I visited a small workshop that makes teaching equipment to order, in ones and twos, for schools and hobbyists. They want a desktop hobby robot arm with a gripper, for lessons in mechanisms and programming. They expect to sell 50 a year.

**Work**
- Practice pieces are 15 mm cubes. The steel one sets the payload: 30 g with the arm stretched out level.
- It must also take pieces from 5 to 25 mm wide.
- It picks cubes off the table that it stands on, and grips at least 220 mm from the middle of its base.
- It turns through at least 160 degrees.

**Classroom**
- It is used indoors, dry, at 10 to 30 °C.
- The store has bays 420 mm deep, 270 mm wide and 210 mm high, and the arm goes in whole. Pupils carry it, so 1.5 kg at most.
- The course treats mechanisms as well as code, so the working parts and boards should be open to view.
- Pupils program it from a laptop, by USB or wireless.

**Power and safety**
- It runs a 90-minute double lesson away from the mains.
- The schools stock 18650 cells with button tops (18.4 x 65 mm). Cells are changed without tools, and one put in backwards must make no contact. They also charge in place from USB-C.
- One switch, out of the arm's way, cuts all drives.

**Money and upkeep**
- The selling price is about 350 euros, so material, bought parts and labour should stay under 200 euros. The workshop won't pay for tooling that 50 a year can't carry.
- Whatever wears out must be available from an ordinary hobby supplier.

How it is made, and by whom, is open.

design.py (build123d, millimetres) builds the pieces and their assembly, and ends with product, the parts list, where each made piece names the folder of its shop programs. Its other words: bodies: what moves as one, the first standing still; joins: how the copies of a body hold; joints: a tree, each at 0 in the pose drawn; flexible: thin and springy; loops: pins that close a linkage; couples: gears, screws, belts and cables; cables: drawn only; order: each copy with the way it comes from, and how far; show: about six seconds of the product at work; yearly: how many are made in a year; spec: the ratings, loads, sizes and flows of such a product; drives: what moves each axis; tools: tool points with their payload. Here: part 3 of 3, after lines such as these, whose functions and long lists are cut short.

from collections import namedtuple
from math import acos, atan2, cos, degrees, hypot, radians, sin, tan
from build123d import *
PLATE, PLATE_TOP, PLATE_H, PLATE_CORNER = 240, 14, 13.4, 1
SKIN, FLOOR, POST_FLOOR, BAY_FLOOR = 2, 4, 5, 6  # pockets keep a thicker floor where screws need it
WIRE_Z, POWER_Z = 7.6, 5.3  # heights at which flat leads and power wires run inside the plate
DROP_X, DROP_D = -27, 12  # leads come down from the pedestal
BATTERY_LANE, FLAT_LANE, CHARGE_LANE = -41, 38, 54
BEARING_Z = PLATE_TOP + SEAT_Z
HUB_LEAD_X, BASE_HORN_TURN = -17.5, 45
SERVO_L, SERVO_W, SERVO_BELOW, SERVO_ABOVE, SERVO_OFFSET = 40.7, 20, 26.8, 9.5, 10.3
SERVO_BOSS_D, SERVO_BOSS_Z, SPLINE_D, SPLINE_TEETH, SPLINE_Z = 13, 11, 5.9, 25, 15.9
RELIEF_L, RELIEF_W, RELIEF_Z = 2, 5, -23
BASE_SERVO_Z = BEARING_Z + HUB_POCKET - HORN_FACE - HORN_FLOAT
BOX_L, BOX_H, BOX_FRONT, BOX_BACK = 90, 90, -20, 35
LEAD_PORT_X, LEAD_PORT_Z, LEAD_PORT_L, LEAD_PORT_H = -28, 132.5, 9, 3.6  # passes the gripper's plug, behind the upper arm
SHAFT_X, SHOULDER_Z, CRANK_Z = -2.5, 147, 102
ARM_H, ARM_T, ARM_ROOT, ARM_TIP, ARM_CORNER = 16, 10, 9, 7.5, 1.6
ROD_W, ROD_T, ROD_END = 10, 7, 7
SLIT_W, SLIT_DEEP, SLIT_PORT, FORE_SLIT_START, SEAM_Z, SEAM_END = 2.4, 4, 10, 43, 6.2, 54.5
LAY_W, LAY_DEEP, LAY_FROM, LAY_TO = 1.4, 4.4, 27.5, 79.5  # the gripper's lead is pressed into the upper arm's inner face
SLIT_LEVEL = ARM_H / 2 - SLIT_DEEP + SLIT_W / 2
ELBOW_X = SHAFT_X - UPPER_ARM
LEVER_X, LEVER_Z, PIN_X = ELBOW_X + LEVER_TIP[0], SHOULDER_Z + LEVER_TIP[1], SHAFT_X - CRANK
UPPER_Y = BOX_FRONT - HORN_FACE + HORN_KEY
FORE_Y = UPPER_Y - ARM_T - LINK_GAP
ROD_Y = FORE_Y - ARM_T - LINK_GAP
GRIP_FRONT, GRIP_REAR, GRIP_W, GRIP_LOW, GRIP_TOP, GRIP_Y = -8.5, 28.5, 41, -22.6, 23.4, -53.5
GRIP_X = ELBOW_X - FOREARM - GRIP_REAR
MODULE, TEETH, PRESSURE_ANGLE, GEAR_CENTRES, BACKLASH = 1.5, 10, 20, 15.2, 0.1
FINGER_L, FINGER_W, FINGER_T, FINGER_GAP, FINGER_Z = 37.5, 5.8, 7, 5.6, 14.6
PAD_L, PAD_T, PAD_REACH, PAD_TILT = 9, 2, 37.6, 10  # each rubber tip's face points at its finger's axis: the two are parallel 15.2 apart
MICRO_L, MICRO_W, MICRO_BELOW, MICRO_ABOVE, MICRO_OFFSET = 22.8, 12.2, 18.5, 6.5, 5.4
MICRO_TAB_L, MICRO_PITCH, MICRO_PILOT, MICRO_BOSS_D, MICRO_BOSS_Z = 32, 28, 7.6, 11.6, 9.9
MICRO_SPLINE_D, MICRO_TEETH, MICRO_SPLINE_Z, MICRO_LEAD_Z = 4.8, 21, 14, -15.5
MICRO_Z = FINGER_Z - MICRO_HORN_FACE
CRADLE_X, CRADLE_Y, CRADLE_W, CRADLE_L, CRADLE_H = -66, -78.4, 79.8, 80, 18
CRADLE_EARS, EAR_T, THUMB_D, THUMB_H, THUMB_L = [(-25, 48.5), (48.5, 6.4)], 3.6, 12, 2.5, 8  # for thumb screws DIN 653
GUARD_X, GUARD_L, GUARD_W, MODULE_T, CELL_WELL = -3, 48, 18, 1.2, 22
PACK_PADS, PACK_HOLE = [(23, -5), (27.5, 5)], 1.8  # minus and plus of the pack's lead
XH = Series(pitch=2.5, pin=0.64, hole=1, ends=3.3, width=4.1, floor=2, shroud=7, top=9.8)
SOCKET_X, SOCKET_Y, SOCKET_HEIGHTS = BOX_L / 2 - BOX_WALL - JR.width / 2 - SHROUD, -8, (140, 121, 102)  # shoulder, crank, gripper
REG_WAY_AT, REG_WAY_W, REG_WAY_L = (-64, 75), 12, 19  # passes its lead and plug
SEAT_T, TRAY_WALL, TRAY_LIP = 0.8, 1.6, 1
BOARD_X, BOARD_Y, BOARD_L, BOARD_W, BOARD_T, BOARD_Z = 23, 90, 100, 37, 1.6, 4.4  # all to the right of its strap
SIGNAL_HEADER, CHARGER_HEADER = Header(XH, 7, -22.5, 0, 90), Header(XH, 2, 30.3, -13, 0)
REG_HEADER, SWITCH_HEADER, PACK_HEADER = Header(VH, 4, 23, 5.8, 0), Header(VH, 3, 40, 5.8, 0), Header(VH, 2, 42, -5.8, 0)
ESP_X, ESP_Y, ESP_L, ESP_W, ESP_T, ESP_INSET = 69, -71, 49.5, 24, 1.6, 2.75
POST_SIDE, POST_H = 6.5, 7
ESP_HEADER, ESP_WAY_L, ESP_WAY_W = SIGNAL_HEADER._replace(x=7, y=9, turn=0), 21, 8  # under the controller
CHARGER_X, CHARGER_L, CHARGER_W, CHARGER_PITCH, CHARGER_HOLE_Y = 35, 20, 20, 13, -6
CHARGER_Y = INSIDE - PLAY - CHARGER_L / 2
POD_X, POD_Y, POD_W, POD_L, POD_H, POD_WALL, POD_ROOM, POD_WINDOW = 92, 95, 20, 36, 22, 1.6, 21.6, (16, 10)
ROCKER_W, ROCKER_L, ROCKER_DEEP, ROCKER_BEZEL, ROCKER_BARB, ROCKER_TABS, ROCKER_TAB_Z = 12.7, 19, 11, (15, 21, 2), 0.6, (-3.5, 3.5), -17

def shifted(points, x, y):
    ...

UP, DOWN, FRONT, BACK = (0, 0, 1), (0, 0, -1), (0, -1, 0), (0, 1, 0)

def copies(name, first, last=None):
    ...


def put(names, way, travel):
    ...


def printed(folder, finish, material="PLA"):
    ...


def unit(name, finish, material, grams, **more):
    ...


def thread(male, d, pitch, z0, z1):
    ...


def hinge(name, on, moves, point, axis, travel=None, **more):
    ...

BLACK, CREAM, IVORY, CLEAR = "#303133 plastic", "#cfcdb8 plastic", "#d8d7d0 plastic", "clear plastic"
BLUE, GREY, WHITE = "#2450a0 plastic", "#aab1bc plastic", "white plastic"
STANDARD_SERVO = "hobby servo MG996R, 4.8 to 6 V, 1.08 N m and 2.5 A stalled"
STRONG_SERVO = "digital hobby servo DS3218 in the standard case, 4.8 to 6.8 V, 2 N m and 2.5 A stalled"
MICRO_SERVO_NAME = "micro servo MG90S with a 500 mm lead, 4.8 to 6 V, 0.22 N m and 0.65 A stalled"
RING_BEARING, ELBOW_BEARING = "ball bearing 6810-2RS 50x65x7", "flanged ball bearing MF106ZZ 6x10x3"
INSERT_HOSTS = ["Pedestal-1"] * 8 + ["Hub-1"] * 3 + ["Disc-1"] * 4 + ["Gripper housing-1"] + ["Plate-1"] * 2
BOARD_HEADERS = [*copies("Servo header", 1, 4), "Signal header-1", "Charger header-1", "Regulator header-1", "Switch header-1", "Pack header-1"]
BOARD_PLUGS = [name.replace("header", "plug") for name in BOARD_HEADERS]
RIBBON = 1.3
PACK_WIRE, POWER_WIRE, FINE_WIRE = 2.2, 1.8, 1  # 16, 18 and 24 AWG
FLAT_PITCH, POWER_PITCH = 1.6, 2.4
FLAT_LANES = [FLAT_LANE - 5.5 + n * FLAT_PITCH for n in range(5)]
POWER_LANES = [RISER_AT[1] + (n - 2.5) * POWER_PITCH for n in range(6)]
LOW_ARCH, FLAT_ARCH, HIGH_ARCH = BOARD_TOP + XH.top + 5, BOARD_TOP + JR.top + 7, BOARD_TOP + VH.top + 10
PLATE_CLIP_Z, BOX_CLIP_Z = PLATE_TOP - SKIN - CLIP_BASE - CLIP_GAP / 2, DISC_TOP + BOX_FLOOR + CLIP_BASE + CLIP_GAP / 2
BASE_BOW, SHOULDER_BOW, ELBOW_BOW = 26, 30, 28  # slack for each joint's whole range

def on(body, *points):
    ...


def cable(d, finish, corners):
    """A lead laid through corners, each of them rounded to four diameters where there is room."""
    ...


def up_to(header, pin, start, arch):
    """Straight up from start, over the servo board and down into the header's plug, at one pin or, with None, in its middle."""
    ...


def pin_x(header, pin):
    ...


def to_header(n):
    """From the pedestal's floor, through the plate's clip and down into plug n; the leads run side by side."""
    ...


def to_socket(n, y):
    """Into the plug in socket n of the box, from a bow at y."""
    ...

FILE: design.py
def extension(n):
    """From socket n to the box's floor, through its clip, down through disc and hub, and in a loose bow to the pedestal's floor."""
    side, x, z = 3 - 2 * n, SOCKET_X - 23 + 4 * n, SOCKET_HEIGHTS[n - 1]
    return [*on("turret", (SOCKET_X, SOCKET_Y, z), (SOCKET_X, SOCKET_Y - 6, z), (x, SOCKET_Y - 6, z), (x, side + 1, BOX_CLIP_Z),
                (HUB_LEAD_X, side + 1, BOX_CLIP_Z), (HUB_LEAD_X, side + 1, BEARING_Z - 7)),
            *on("base", (DROP_X - 7, side, BASE_SERVO_Z + 3 + side / 2), (DROP_X - side, side + BASE_BOW, BASE_SERVO_Z - 8), (DROP_X, side, PLATE_TOP + 10 - side)), *to_header(n)]


LEAD_X, LEAD_Y, BOW_Y = SHAFT_X + SERVO_L / 2 - SERVO_OFFSET + RELIEF_L, BOX_FRONT - RELIEF_Z, BOX_BACK - 14
SLIT_Z, LAY_Y, FORE_SLIT_Y = SHOULDER_Z + SLIT_LEVEL, UPPER_Y - LAY_DEEP / 2, FORE_Y - ARM_T / 2
FORE_PORT = ELBOW_X - FORE_SLIT_START - SLIT_PORT / 2
SHAFT_WELL, MICRO_END = GRIP_X + MICRO_W / 2 + 2.2, GRIP_Y + GEAR_CENTRES / 2 + MICRO_L / 2 - MICRO_OFFSET
MICRO_LEAD = SHOULDER_Z + MICRO_Z + MICRO_LEAD_Z
GRIPPER_LEAD = [
    *on("forearm", (GRIP_X, MICRO_END, MICRO_LEAD), (GRIP_X, MICRO_END + 4.5, MICRO_LEAD), (SHAFT_WELL, MICRO_END + 4.5, MICRO_LEAD),
        (SHAFT_WELL, FORE_SLIT_Y + 4, MICRO_LEAD + 4), (SHAFT_WELL, FORE_SLIT_Y, SLIT_Z), (FORE_PORT - 3, FORE_SLIT_Y, SLIT_Z),
        (FORE_PORT + 4, FORE_Y + 2.5, SLIT_Z), (ELBOW_X - 28, FORE_Y + ELBOW_BOW, SHOULDER_Z - 12)),
    *on("upper arm", (ELBOW_X + 2, UPPER_Y + 14, SHOULDER_Z - 8), (SHAFT_X - LAY_TO, UPPER_Y + 3, SLIT_Z), (SHAFT_X - LAY_TO + 7, LAY_Y, SLIT_Z),
        (SHAFT_X - LAY_FROM - 2, LAY_Y, SLIT_Z), (SHAFT_X - LAY_FROM - 2, UPPER_Y + 6, SLIT_Z)),
    *on("turret", (LEAD_PORT_X - SHOULDER_BOW, UPPER_Y + 6, SLIT_Z), (LEAD_PORT_X - SHOULDER_BOW, UPPER_Y + 7, SHOULDER_Z - 8), (LEAD_PORT_X, BOX_FRONT - 6, LEAD_PORT_Z),
        (LEAD_PORT_X, BOW_Y + 5, LEAD_PORT_Z)),
    *to_socket(3, BOW_Y + 5)]


def pack_wire(pin, finish):
    """From its pad under the cell board to the pack's plug."""
    x, y = shifted(PACK_PADS, CRADLE_X, CRADLE_Y)[pin]
    lane, across = BATTERY_LANE - 1 + pin * POWER_PITCH, POWER_LANES[1 - pin]
    return cable(PACK_WIRE, finish, on("base", (x, y, POWER_Z), (lane, CRADLE_Y + CELL_WELL, POWER_Z), (lane, across, POWER_Z))
                 + up_to(PACK_HEADER, pin, (pin_x(PACK_HEADER, pin), across, POWER_Z), HIGH_ARCH))


def regulator_wire(pin, finish):
    x, y, across = REG_WAY_AT[0] + (1.5 - pin) * POWER_PITCH, REG_WAY_AT[1] + 6, POWER_LANES[5 - pin]
    return cable(POWER_WIRE, finish, on("base", (x, y, PLATE_TOP + SEAT_T), (x, y, POWER_Z), (x, across, POWER_Z))
                 + up_to(REG_HEADER, pin, (pin_x(REG_HEADER, pin), across, POWER_Z), HIGH_ARCH))


def switch_wire(tab, pin):
    y, z = POD_Y + ROCKER_TABS[tab], PLATE_TOP + POD_H + ROCKER_TAB_Z + 1.5
    return cable(POWER_WIRE, RED, on("base", (POD_X - 2, y, z)) + up_to(SWITCH_HEADER, pin, (POD_X - POD_W / 2 - 3, y, z), HIGH_ARCH + 3 * tab))


def charge_wire(pin, finish):
    x, across, z = CHARGER_X + (pin - 0.5) * XH.pitch, BOARD_Y + (pin - 1) * XH.pitch, PLATE_TOP - FLOOR - MODULE_T - FINE_WIRE / 2
    return cable(FINE_WIRE, finish, on("base", (x, CHARGER_Y - CHARGER_L / 2 + 1, z), (x, across, z), (pin_x(CHARGER_HEADER, pin), across, WIRE_Z))
                 + up_to(CHARGER_HEADER, pin, (pin_x(CHARGER_HEADER, pin), POWER_LANES[5], WIRE_Z), LOW_ARCH))


RED, DARK, ORANGE, YELLOW = "red plastic", "black plastic", "#c8742c plastic", "yellow plastic"
BASE_LEAD_Z, ESP_LEAD_X, ESP_LEAD_Y = BASE_SERVO_Z + RELIEF_Z, ESP_X + ESP_HEADER.x, ESP_Y + ESP_HEADER.y
CABLES = [
    # Base, shoulder, crank and gripper servos, the three extension leads, and the controller's ribbon
    cable(RIBBON, ORANGE, on("base", (SHAFT_X - LEAD_X, 0, BASE_LEAD_Z), (DROP_X, 3, BASE_LEAD_Z)) + to_header(0)),
    *[cable(RIBBON, ORANGE, on("turret", (LEAD_X, LEAD_Y, z), (SOCKET_X - 12, LEAD_Y, z), (SOCKET_X - 12, BOW_Y, SOCKET_HEIGHTS[n - 1])) + to_socket(n, BOW_Y))
      for n, z in ((1, SHOULDER_Z), (2, CRANK_Z))],
    cable(RIBBON, IVORY, GRIPPER_LEAD),
    *[cable(RIBBON, ORANGE, extension(n)) for n in (1, 2, 3)],
    cable(RIBBON, GREY, on("base", (ESP_LEAD_X, ESP_LEAD_Y, PLATE_TOP + POST_H - XH.top), (ESP_LEAD_X, ESP_LEAD_Y, POWER_Z), (FLAT_LANES[4], ESP_LEAD_Y, WIRE_Z))
          + up_to(SIGNAL_HEADER, None, (FLAT_LANES[4], POWER_LANES[0], WIRE_Z), HIGH_ARCH)),
    # The pack's minus and plus; to the switch and back; the regulator's 6 V, two grounds and input; the charger's pair
    pack_wire(0, DARK), pack_wire(1, RED), switch_wire(0, 2), switch_wire(1, 0),
    *[regulator_wire(pin, finish) for pin, finish in enumerate((YELLOW, DARK, DARK, RED))],
    charge_wire(0, DARK), charge_wire(1, RED),
]

product = {
    "name": "Desktop servo arm",
    "yearly": 50,
    "pieces": {
        "Plate": {"folder": "plate", "material": "ABS", "finish": BLACK},
        "Bottom cover": {"folder": "bottom_cover", "material": "PETG", "finish": CLEAR},
        "Pedestal": printed("pedestal", BLACK),
        "Retainer": printed("retainer", BLACK),
        "Hub": printed("hub", BLACK, "PETG"),
        "Clamp ring": printed("clamp_ring", BLACK, "PETG"),
        "Disc": printed("disc", BLACK),
        "Cradle": printed("cradle", BLACK),
        "Regulator tray": printed("regulator_tray", BLACK),
        "Regulator strap": printed("regulator_strap", BLACK),
        "Board seat": printed("board_seat", BLACK),
        "Board strap": printed("board_strap", BLACK),
        "Controller post": printed("controller_post", BLACK),
        "Switch pod": printed("switch_pod", BLACK),
        "Servo box": printed("servo_box", IVORY),
        "Back cover": {"folder": "back_cover", "material": "PETG", "finish": CLEAR},
        "Upper arm": printed("upper_arm", CREAM),
        "Crank": printed("crank", CREAM),
        "Rod": printed("rod", CREAM),
        "Forearm": printed("forearm", CREAM),
        "Gripper housing": printed("gripper_housing", CREAM),
        "Gripper lid": {"folder": "gripper_lid", "material": "PETG", "finish": CLEAR},
        "Lid ledge": printed("lid_ledge", CREAM),
        "Driven finger": printed("driven_finger", CREAM),
        "Idler finger": printed("idler_finger", CREAM),
        "Pivot sleeve": {"folder": "pivot_sleeve", "material": "brass C360", "finish": "brass"},
        "Elbow pin": {"folder": "elbow_pin", "material": "brass C360", "finish": "brass"},
        "Elbow spacer": {"folder": "elbow_spacer", "material": "brass C360", "finish": "brass"},
        "Finger pad": {"folder": "finger_pad", "material": "rubber", "finish": "#cfcdb8 rubber"},  # from hobby sheet
        "Cell board": {"folder": "cell_board", "material": "FR4", "finish": "green plastic"},
        "Cell contact": {"folder": "cell_contact", "material": "phosphor bronze", "finish": "tin", "flexible": True},
        "Servo board": {"folder": "servo_board", "material": "FR4", "finish": GREY},
        "Servo case": unit(STANDARD_SERVO, BLUE, "ABS", 51),

        "Servo output": unit(STANDARD_SERVO, "brass", "brass", 4, threads=thread(False, 3, 0.5, SPLINE_Z, SPLINE_Z - 8)),
        "Shoulder servo case": unit(STRONG_SERVO, BLUE, "ABS", 56),
        "Shoulder servo output": unit(STRONG_SERVO, "brass", "brass", 4, threads=thread(False, 3, 0.5, SPLINE_Z, SPLINE_Z - 8)),
        "Horn": unit("servo cross horn, 25 teeth", BLUE, "PA6", 1.6),
        "Micro servo case": unit(MICRO_SERVO_NAME, BLACK, "ABS", 12),
        "Micro servo output": unit(MICRO_SERVO_NAME, "brass", "brass", 1.4, threads=thread(False, 2.5, 0.45, MICRO_SPLINE_Z, MICRO_SPLINE_Z - 8)),
        "Micro horn": unit("micro servo arm, 21 teeth", WHITE, "PA6", 0.3),
        "Bearing outer ring": unit(RING_BEARING, "steel", "bearing steel 100Cr6", 33),
        "Bearing inner ring": unit(RING_BEARING, "steel", "bearing steel 100Cr6", 19),
        "Elbow outer ring": unit(ELBOW_BEARING, "steel", "bearing steel 100Cr6", 0.6),
        "Elbow inner ring": unit(ELBOW_BEARING, "steel", "bearing steel 100Cr6", 0.3),
        "Cell": {"bought": "CELL 18650", "finish": GREY, "grams": 45},  # with button tops, 2.5 Ah and 10 A
        "Thermistor": unit("NTC thermistor 10k, epoxy bead", "black plastic", "epoxy", 0.2),
        "Protection board": unit("lithium protection board 2S 7.4 V 10 A on pins, with balancer and thermistor input", "green plastic", "FR4", 4),
        "Charger": unit("lithium charger module 2S 8.4 V 1 A, USB-C, with its lead", "green plastic", "FR4", 2.5),
        "Switch": unit("rocker switch KCD1, snap-in, on-off, 12 V 10 A, with its leads", RED, "PA6", 3.5),
        "Lead clip": unit("self-adhesive flat cable clip", DARK, "PA6", 0.4),
        "Regulator": unit("low-dropout step-down regulator module 6 V 10 A, in its sleeve, with its lead", GREY, "FR4", 16),
        "Controller": unit("ESP32 development board 5 V 0.5 W, USB-C", GREY, "FR4", 7),
        "Servo header": unit("shrouded header JR, 3 pins, 3 A", DARK, "PA6", 0.4),
        "Servo socket": unit("socket JR of a servo extension lead, 3 pins, 3 A", DARK, "PA6", 0.6),
        "Servo plug": unit("servo plug JR, 3 ways, 3 A", DARK, "PA6", 0.4),
        "Signal header": unit("header JST XH, 7 pins, 3 A", WHITE, "PA6", 0.7),
        "Signal plug": unit("crimp plug JST XH, 7 ways, 3 A", WHITE, "PA6", 0.7),
        "Charger header": unit("header JST XH, 2 pins, 3 A", WHITE, "PA6", 0.3),
        "Charger plug": unit("crimp plug JST XH, 2 ways, 3 A", WHITE, "PA6", 0.2),
        "Regulator header": unit("shrouded header JST VH, 4 pins, 10 A", WHITE, "PA6", 1.6),
        "Regulator plug": unit("crimp plug JST VH, 4 ways, 10 A", WHITE, "PA6", 1.6),
        "Switch header": unit("shrouded header JST VH, 3 pins, 10 A", WHITE, "PA6", 1.3),
        "Switch plug": unit("crimp plug JST VH, 3 ways, 10 A", WHITE, "PA6", 1.1),
        "Pack header": unit("shrouded header JST VH, 2 pins, 10 A", WHITE, "PA6", 0.9),
        "Pack plug": unit("crimp plug JST VH, 2 ways, 10 A", WHITE, "PA6", 0.9),
        "Foot": {"bought": "FOOT 10x3"},
        "Dowel": {"bought": "ISO2338 3x8"},
        "Stop pin": {"bought": "ISO2338 3x16"},
        "Thumb screw": unit("knurled thumb screw DIN 653 M3x8", "blackened steel", "steel", 2.5, threads=thread(True, 3, 0.5, 0, -THUMB_L)),
        "Insert": {"bought": "INSERT M3x4"},
        "Pivot insert": {"bought": "INSERT M3x5.7"},
        "Short bolt": {"bought": "ISO7380 M3x8", "finish": "zinc steel"},
        # Elbow, pivot, idler, centre and finger screws are set with threadlocker, which no join names
        "Elbow screw": unit("flanged button head screw ISO 7380-2 M3x8", "zinc steel", "steel", 0.7, threads=thread(True, 3, 0.5, 0, -8)),
        "Pivot bolt": {"bought": "ISO7380 M3x14", "finish": "zinc steel"},
        "Idler bolt": {"bought": "ISO7380 M3x12", "finish": "zinc steel"},
        "Retainer screw": {"bought": "ISO10642 M3x8"},
        "Centre screw": {"bought": "ISO4762 M3x8", "finish": "zinc steel"},
        "Finger screw": {"bought": "ISO7045 M2.5x10"},
        "Large screw": {"bought": "TAPPING 2.9x9.5"},
        "Medium screw": {"bought": "TAPPING 2.2x9.5"},
        "Small screw": {"bought": "TAPPING 2.2x6.5"},
        "Module screw": {"bought": "ISO7045 M2x5"},
        "Post screw": {"bought": "TAPPING 2.2x13"},
    },
    "bodies": {
        "base": ["Plate-1"],
        "turret": ["Hub-1", "Clamp ring-1", "Bearing inner ring-1", "Disc-1", "Servo box-1", "Back cover-1", "Lead clip-2", "Servo output-1", "Horn-1",
                   *copies("Medium screw", 1, 4), "Shoulder servo case-1", "Servo case-2", *copies("Large screw", 5, 16), *copies("Insert", 9, 15),
                   *copies("Dowel", 3, 6), *copies("Short bolt", 5, 11), *copies("Medium screw", 15, 17), *copies("Servo socket", 1, 3), *copies("Servo plug", 5, 7)],
        "upper arm": ["Upper arm-1", "Shoulder servo output-1", "Horn-2", "Centre screw-1", *copies("Medium screw", 5, 8), *copies("Elbow outer ring", 1, 2)],
        "crank": ["Crank-1", "Servo output-2", "Horn-3", "Centre screw-2", *copies("Medium screw", 9, 10), "Pivot insert-2", "Pivot sleeve-2", "Pivot bolt-2"],
        "rod": ["Rod-1", "Pivot insert-1", "Pivot sleeve-1", "Pivot bolt-1"],
        "forearm": ["Forearm-1", "Elbow pin-1", *copies("Elbow inner ring", 1, 2), "Elbow spacer-1", "Elbow screw-1", "Gripper housing-1", "Gripper lid-1", "Lid ledge-1",
                    "Micro servo case-1", "Insert-16", "Pivot sleeve-3", "Idler bolt-1", *copies("Large screw", 17, 18), *copies("Medium screw", 11, 14)],
        "driven finger": ["Driven finger-1", "Finger pad-1", "Micro servo output-1", "Micro horn-1", "Finger screw-1", "Small screw-1"],
        "idler finger": ["Idler finger-1", "Finger pad-2"],
    },
    "joins": [
        *[[f"Insert-{n}", host, "press"] for n, host in enumerate(INSERT_HOSTS, 1)],
        *[[f"Pivot insert-{n}", host, "press"] for n, host in enumerate(["Rod-1", "Crank-1"], 1)],
        *[[f"Dowel-{n}", host, "press"] for n, host in enumerate(["Pedestal-1"] * 2 + ["Disc-1"] * 2 + ["Hub-1"] * 2, 1)],
        *[[name, "Bottom cover-1", "glue"] for name in copies("Foot", 1, 4)],
        ["Lead clip-1", "Plate-1", "glue"], ["Lead clip-2", "Servo box-1", "glue"],
        *[[name, "Servo box-1", "glue"] for name in copies("Servo socket", 1, 3)],
        ["Finger pad-1", "Driven finger-1", "glue"], ["Finger pad-2", "Idler finger-1", "glue"], ["Lid ledge-1", "Gripper lid-1", "glue"],
        *[[name, "Plate-1", "press"] for name in copies("Stop pin", 1, 4)],
        *[[name, "Upper arm-1", "press"] for name in copies("Elbow outer ring", 1, 2)],
        ["Elbow pin-1", "Forearm-1", "press"], ["Switch-1", "Switch pod-1", "snap"],
        *[[name, "Cell board-1", "solder"] for name in [*copies("Cell contact", 1, 8), "Protection board-1", "Thermistor-1"]],
        *[[name, "Servo board-1", "solder"] for name in BOARD_HEADERS], ["Signal header-2", "Controller-1", "solder"],
        *[[name, host, "press"] for name, host in zip(BOARD_PLUGS + copies("Servo plug", 5, 7), BOARD_HEADERS + copies("Servo socket", 1, 3))],
        ["Signal plug-2", "Signal header-2", "press"],
    ],
    # Shoulder and crank share one loop, so not every pair of their angles exists: the controller keeps rod and lever between 25 and 140
    # degrees apart, fingers and housing above the table, and the gripper 5 mm clear of the plate and of all that stands on it; at picking
    # height that bars the base from 17 to 49 degrees (the cells) and from -47 to -73 (the plate's corner).
    # Each horn goes on with its servo centred, and the rest of a tooth is stored as that axis's offset: the base's with a pin in the
    # zero hole, the shoulder's and crank's with their top faces level with the box's roof. "after" gives one such setting
    "joints": [
        hinge("base", "base", "turret", (0, 0, BEARING_Z), UP, [-90, 90]),
        hinge("shoulder", "turret", "upper arm", (SHAFT_X, BOX_FRONT - SERVO_BOSS_Z, SHOULDER_Z), BACK, [-12, 80], after={"crank": 60}),
        hinge("crank", "turret", "crank", (SHAFT_X, BOX_FRONT - SERVO_BOSS_Z, CRANK_Z), BACK, [-45, 90]),
        hinge("elbow", "upper arm", "forearm", (ELBOW_X, FORE_Y + 4, SHOULDER_Z), BACK),
        hinge("crank pin", "crank", "rod", (PIN_X, ROD_Y - ROD_T / 2, CRANK_Z), BACK),
        hinge("grip", "forearm", "driven finger", (GRIP_X, GRIP_Y + GEAR_CENTRES / 2, SHOULDER_Z + MICRO_Z + MICRO_BOSS_Z), DOWN, [-1.5, 30]),
        hinge("idler", "forearm", "idler finger", (GRIP_X, GRIP_Y - GEAR_CENTRES / 2, SHOULDER_Z + FINGER_Z), DOWN),
    ],
    "loops": [{"between": ["rod", "forearm"], "at": [LEVER_X, ROD_Y + 4, LEVER_Z], "axis": list(BACK)}],
    "couples": [{"follows": "idler", "drive": "grip", "ratio": -1, "between": ["Idler finger-1", "Driven finger-1"]}],
    # The servos' maker gives only the stall torque on 6 V; half of it stands as the rating
    "drives": [
        *[{"joint": joint, "by": [f"Servo case-{n}", f"Servo output-{n}"], "rated": 0.54, "peak": 1.08, "speed": 300} for n, joint in enumerate(["base", "crank"], 1)],
        {"joint": "shoulder", "by": ["Shoulder servo case-1", "Shoulder servo output-1"], "rated": 1, "peak": 2, "speed": 300},
        {"joint": "grip", "by": ["Micro servo case-1", "Micro servo output-1"], "rated": 0.11, "peak": 0.22, "speed": 600},
    ],
    "tools": [{"on": "Gripper housing-1", "at": [GRIP_X - FINGER_L + 4, GRIP_Y, SHOULDER_Z + FINGER_Z + FINGER_T / 2], "payload_kg": 0.03}],
    # Rails: the cells, each behind its own 7 A fuse, two in parallel and two in series, give 7.4 V and 5 Ah through the protection board
    #   (10 A, thermistor on a cell) and the pack's plug to the servo board; the charger feeds them 8.4 V, 1 A through a 2 A fuse there.
    #   The rocker, in their plus lead, is the stop: it cuts both regulators and so every drive. The step-down regulator gives the servos
    #   6 V, 10 A; an LF50 on the servo board gives the controller its own 5 V, 0.3 A, down to 5.8 V from the pack.
    #   With all four servos stalled the 6 V rail carries 8.2 A; on a pack that is nearly empty it then sags, and the 5 V hold.
    # Drives: base, shoulder and crank servos (2.5 A stalled, a 3 A fuse each) on headers 1 to 3 and the gripper's (0.65 A, a 1 A fuse) on
    #   header 4, each by its own flat lead with pulse, plus and ground. Driver and potentiometer are inside each servo; there are no brakes.
    #   The turret's three servos plug into extension leads behind the back cover. Every closed way on a lead's path passes its plug.
    # Sensor: a shunt and amplifier measure the gripper's current, and the controller stops closing at 0.3 A, above the 0.2 A that the servo
    #   draws in moving; it then eases to 0.15 A to hold, so that a grip is no stall.
    # The controller's four pulse outputs, that input, its supply and its ground share one seven-core ribbon with a plug at each end.
    "cables": CABLES,
    "order": [
        put("Plate-1", UP, 20), put(copies("Insert", 17, 18) + copies("Stop pin", 1, 4), UP, 12),
        {"group": "pedestal", "steps": [
            put("Pedestal-1", UP, 60), put(copies("Insert", 1, 4) + copies("Dowel", 1, 2), DOWN, 12), put(copies("Insert", 5, 8), UP, 12)]},
        put("@pedestal", UP, 20), put(copies("Short bolt", 1, 4), DOWN, 20),
        # Boards, soldered on the bench and without cells
        {"group": "cell board", "steps": [put("Cell board-1", UP, 10), put([*copies("Cell contact", 1, 8), "Protection board-1", "Thermistor-1"], UP, 10)]},
        put("@cell board", DOWN, 35), put(copies("Small screw", 9, 12), DOWN, 15),
        put(["Charger-1", "Lead clip-1"], DOWN, 15), put(copies("Module screw", 1, 2), DOWN, 15),
        put(["Regulator tray-1", "Board seat-1", "Switch pod-1", *copies("Controller post", 1, 4)], UP, 15),
        {"group": "board", "steps": [put("Servo board-1", UP, 10), put(BOARD_HEADERS, UP, 10)]},
        {"group": "controller", "steps": [put("Controller-1", UP, 10), put("Signal header-2", DOWN, 10)]},
        put("@board", UP, 15), put("@controller", UP, 15), put("Regulator-1", UP, 15), put(copies("Post screw", 1, 6), UP, 25),
        put(["Regulator strap-1", "Board strap-1"], UP, 15), put(copies("Large screw", 19, 24), DOWN, 20), put("Switch-1", UP, 20),
        # Base joint: the servo stands loose until the hub's horn has centred it
        put(["Servo case-1", "Servo output-1"], UP, 55),
        {"group": "hub", "steps": [
            put("Hub-1", UP, 15), put(copies("Insert", 9, 11) + copies("Dowel", 5, 6), UP, 10), put("Horn-1", DOWN, 15), put(copies("Medium screw", 1, 4), DOWN, 15),
            put(["Bearing outer ring-1", "Bearing inner ring-1"], DOWN, 15), put("Clamp ring-1", DOWN, 10), put(copies("Medium screw", 15, 17), DOWN, 15)]},
        put("@hub", UP, 20), put(copies("Large screw", 1, 4), UP, 35),
        put("Retainer-1", UP, 10), put(copies("Retainer screw", 1, 4), UP, 15),
        {"group": "disc", "steps": [put("Disc-1", UP, 15), put(copies("Insert", 12, 15) + copies("Dowel", 3, 4), UP, 10)]},
        put("@disc", UP, 15), put(copies("Short bolt", 9, 11), UP, 20),
        # Turret
        put("Servo box-1", UP, 15), put(copies("Short bolt", 5, 8), UP, 15), {"put": ["Lead clip-2"], "path": [[0, 0, 3], [0, 45, 0]]},
        {"put": copies("Servo socket", 1, 3), "path": [[-3, 0, 0], [0, 45, 0]]},
        put(["Shoulder servo case-1", "Shoulder servo output-1"], FRONT, 35), put(["Servo case-2", "Servo output-2"], FRONT, 35), put(copies("Large screw", 5, 12), FRONT, 15),
        # Gripper and arms
        {"group": "gripper drive", "steps": [
            put("Gripper lid-1", BACK, 10), put("Lid ledge-1", FRONT, 10), put(["Micro servo case-1", "Micro servo output-1"], FRONT, 15), put("Medium screw-14", UP, 25)]},
        {"group": "finger", "steps": [put("Driven finger-1", UP, 10), put("Finger pad-1", FRONT, 5), put("Micro horn-1", DOWN, 10), put("Small screw-1", DOWN, 10)]},
        {"group": "idler", "steps": [put("Idler finger-1", UP, 10), put("Finger pad-2", BACK, 5)]},
        # The forearm's slit passes no plug: the gripper's plug goes through the empty mortise, and its lead into the slit, before the tenon
        # goes in. The drive waits beside the housing, and the slack is drawn through the slit as it slides in
        {"group": "forearm", "steps": [
            put("Gripper housing-1", UP, 10), put("Insert-16", UP, 20), put("Forearm-1", (1, 0, 0), 20), put("Elbow pin-1", BACK, 12),
            put(copies("Large screw", 17, 18), BACK, 25), put("@gripper drive", BACK, 40), put(copies("Medium screw", 11, 12), BACK, 15), put("Medium screw-13", DOWN, 35),
            put("@idler", UP, 15), put("Pivot sleeve-3", UP, 15), put("Idler bolt-1", UP, 20), put("@finger", UP, 15), put("Finger screw-1", UP, 15)]},
        {"group": "arm", "steps": [
            put("Upper arm-1", FRONT, 15), put("Centre screw-1", BACK, 15), put("Horn-2", BACK, 15), put(copies("Medium screw", 5, 8), BACK, 15),
            put(["Elbow outer ring-1", "Elbow inner ring-1"], FRONT, 8), put("Elbow spacer-1", BACK, 12), put(["Elbow outer ring-2", "Elbow inner ring-2"], BACK, 8),
            put("@forearm", FRONT, 15), put("Elbow screw-1", BACK, 12)]},
        put("@arm", FRONT, 15),
        # Crank and rod
        {"group": "crank", "steps": [
            put("Crank-1", FRONT, 10), put("Pivot insert-2", BACK, 10), put("Horn-3", BACK, 10), put(copies("Medium screw", 9, 10), BACK, 15),
            put("Rod-1", BACK, 5), put("Pivot insert-1", BACK, 10), put("Pivot sleeve-2", BACK, 15), put("Pivot bolt-2", BACK, 20)]},
        put("@crank", FRONT, 15), {"put": ["Centre screw-2"], "path": [[0, -11, 0], [0, 0, 12]]}, put("Pivot sleeve-1", BACK, 15), put("Pivot bolt-1", BACK, 20),
        # Leads and covers
        put(BOARD_PLUGS, UP, 12), put("Signal plug-2", DOWN, 20), put(copies("Servo plug", 5, 7), BACK, 35), put("Back cover-1", BACK, 10), put(copies("Large screw", 13, 16), BACK, 15),
        put("Bottom cover-1", DOWN, 10), put(copies("Small screw", 2, 8), DOWN, 12), put(copies("Foot", 1, 4), DOWN, 8),
        # The cells come last
        {"group": "cradle", "steps": [put("Cradle-1", UP, 20), put(copies("Cell", 1, 4), FRONT, 80)]},
        {"put": ["@cradle"], "path": [[0, 0, 20], [0, -100, 0]]},
        {"put": ["Thumb screw-1"], "path": [[0, 0, 12], [-50, 0, 0]]}, {"put": ["Thumb screw-2"], "path": [[0, 0, 12], [0, -70, 0]]},
    ],
    "show": [
        {"move": {"base": -30, "shoulder": 20, "crank": 26, "grip": 30}, "seconds": 0.9},
        {"move": {"shoulder": -9.2}, "seconds": 0.8},  # the forearm's steepest: the crank alone can only lift the fingers
        {"move": {"grip": PAD_TILT}, "seconds": 0.4},
        {"move": {"shoulder": 50, "crank": 60}, "seconds": 1},
        {"move": {"base": 70}, "seconds": 1.1},
        {"move": {"shoulder": -9.2, "crank": 26}, "seconds": 1},
        {"move": {"grip": 30}, "seconds": 0.4},
        {"move": {"base": 0, "shoulder": 0, "crank": 0, "grip": 0}, "seconds": 1},
    ],
    "spec": {"grams": 1300, "volts": 7.4},
}
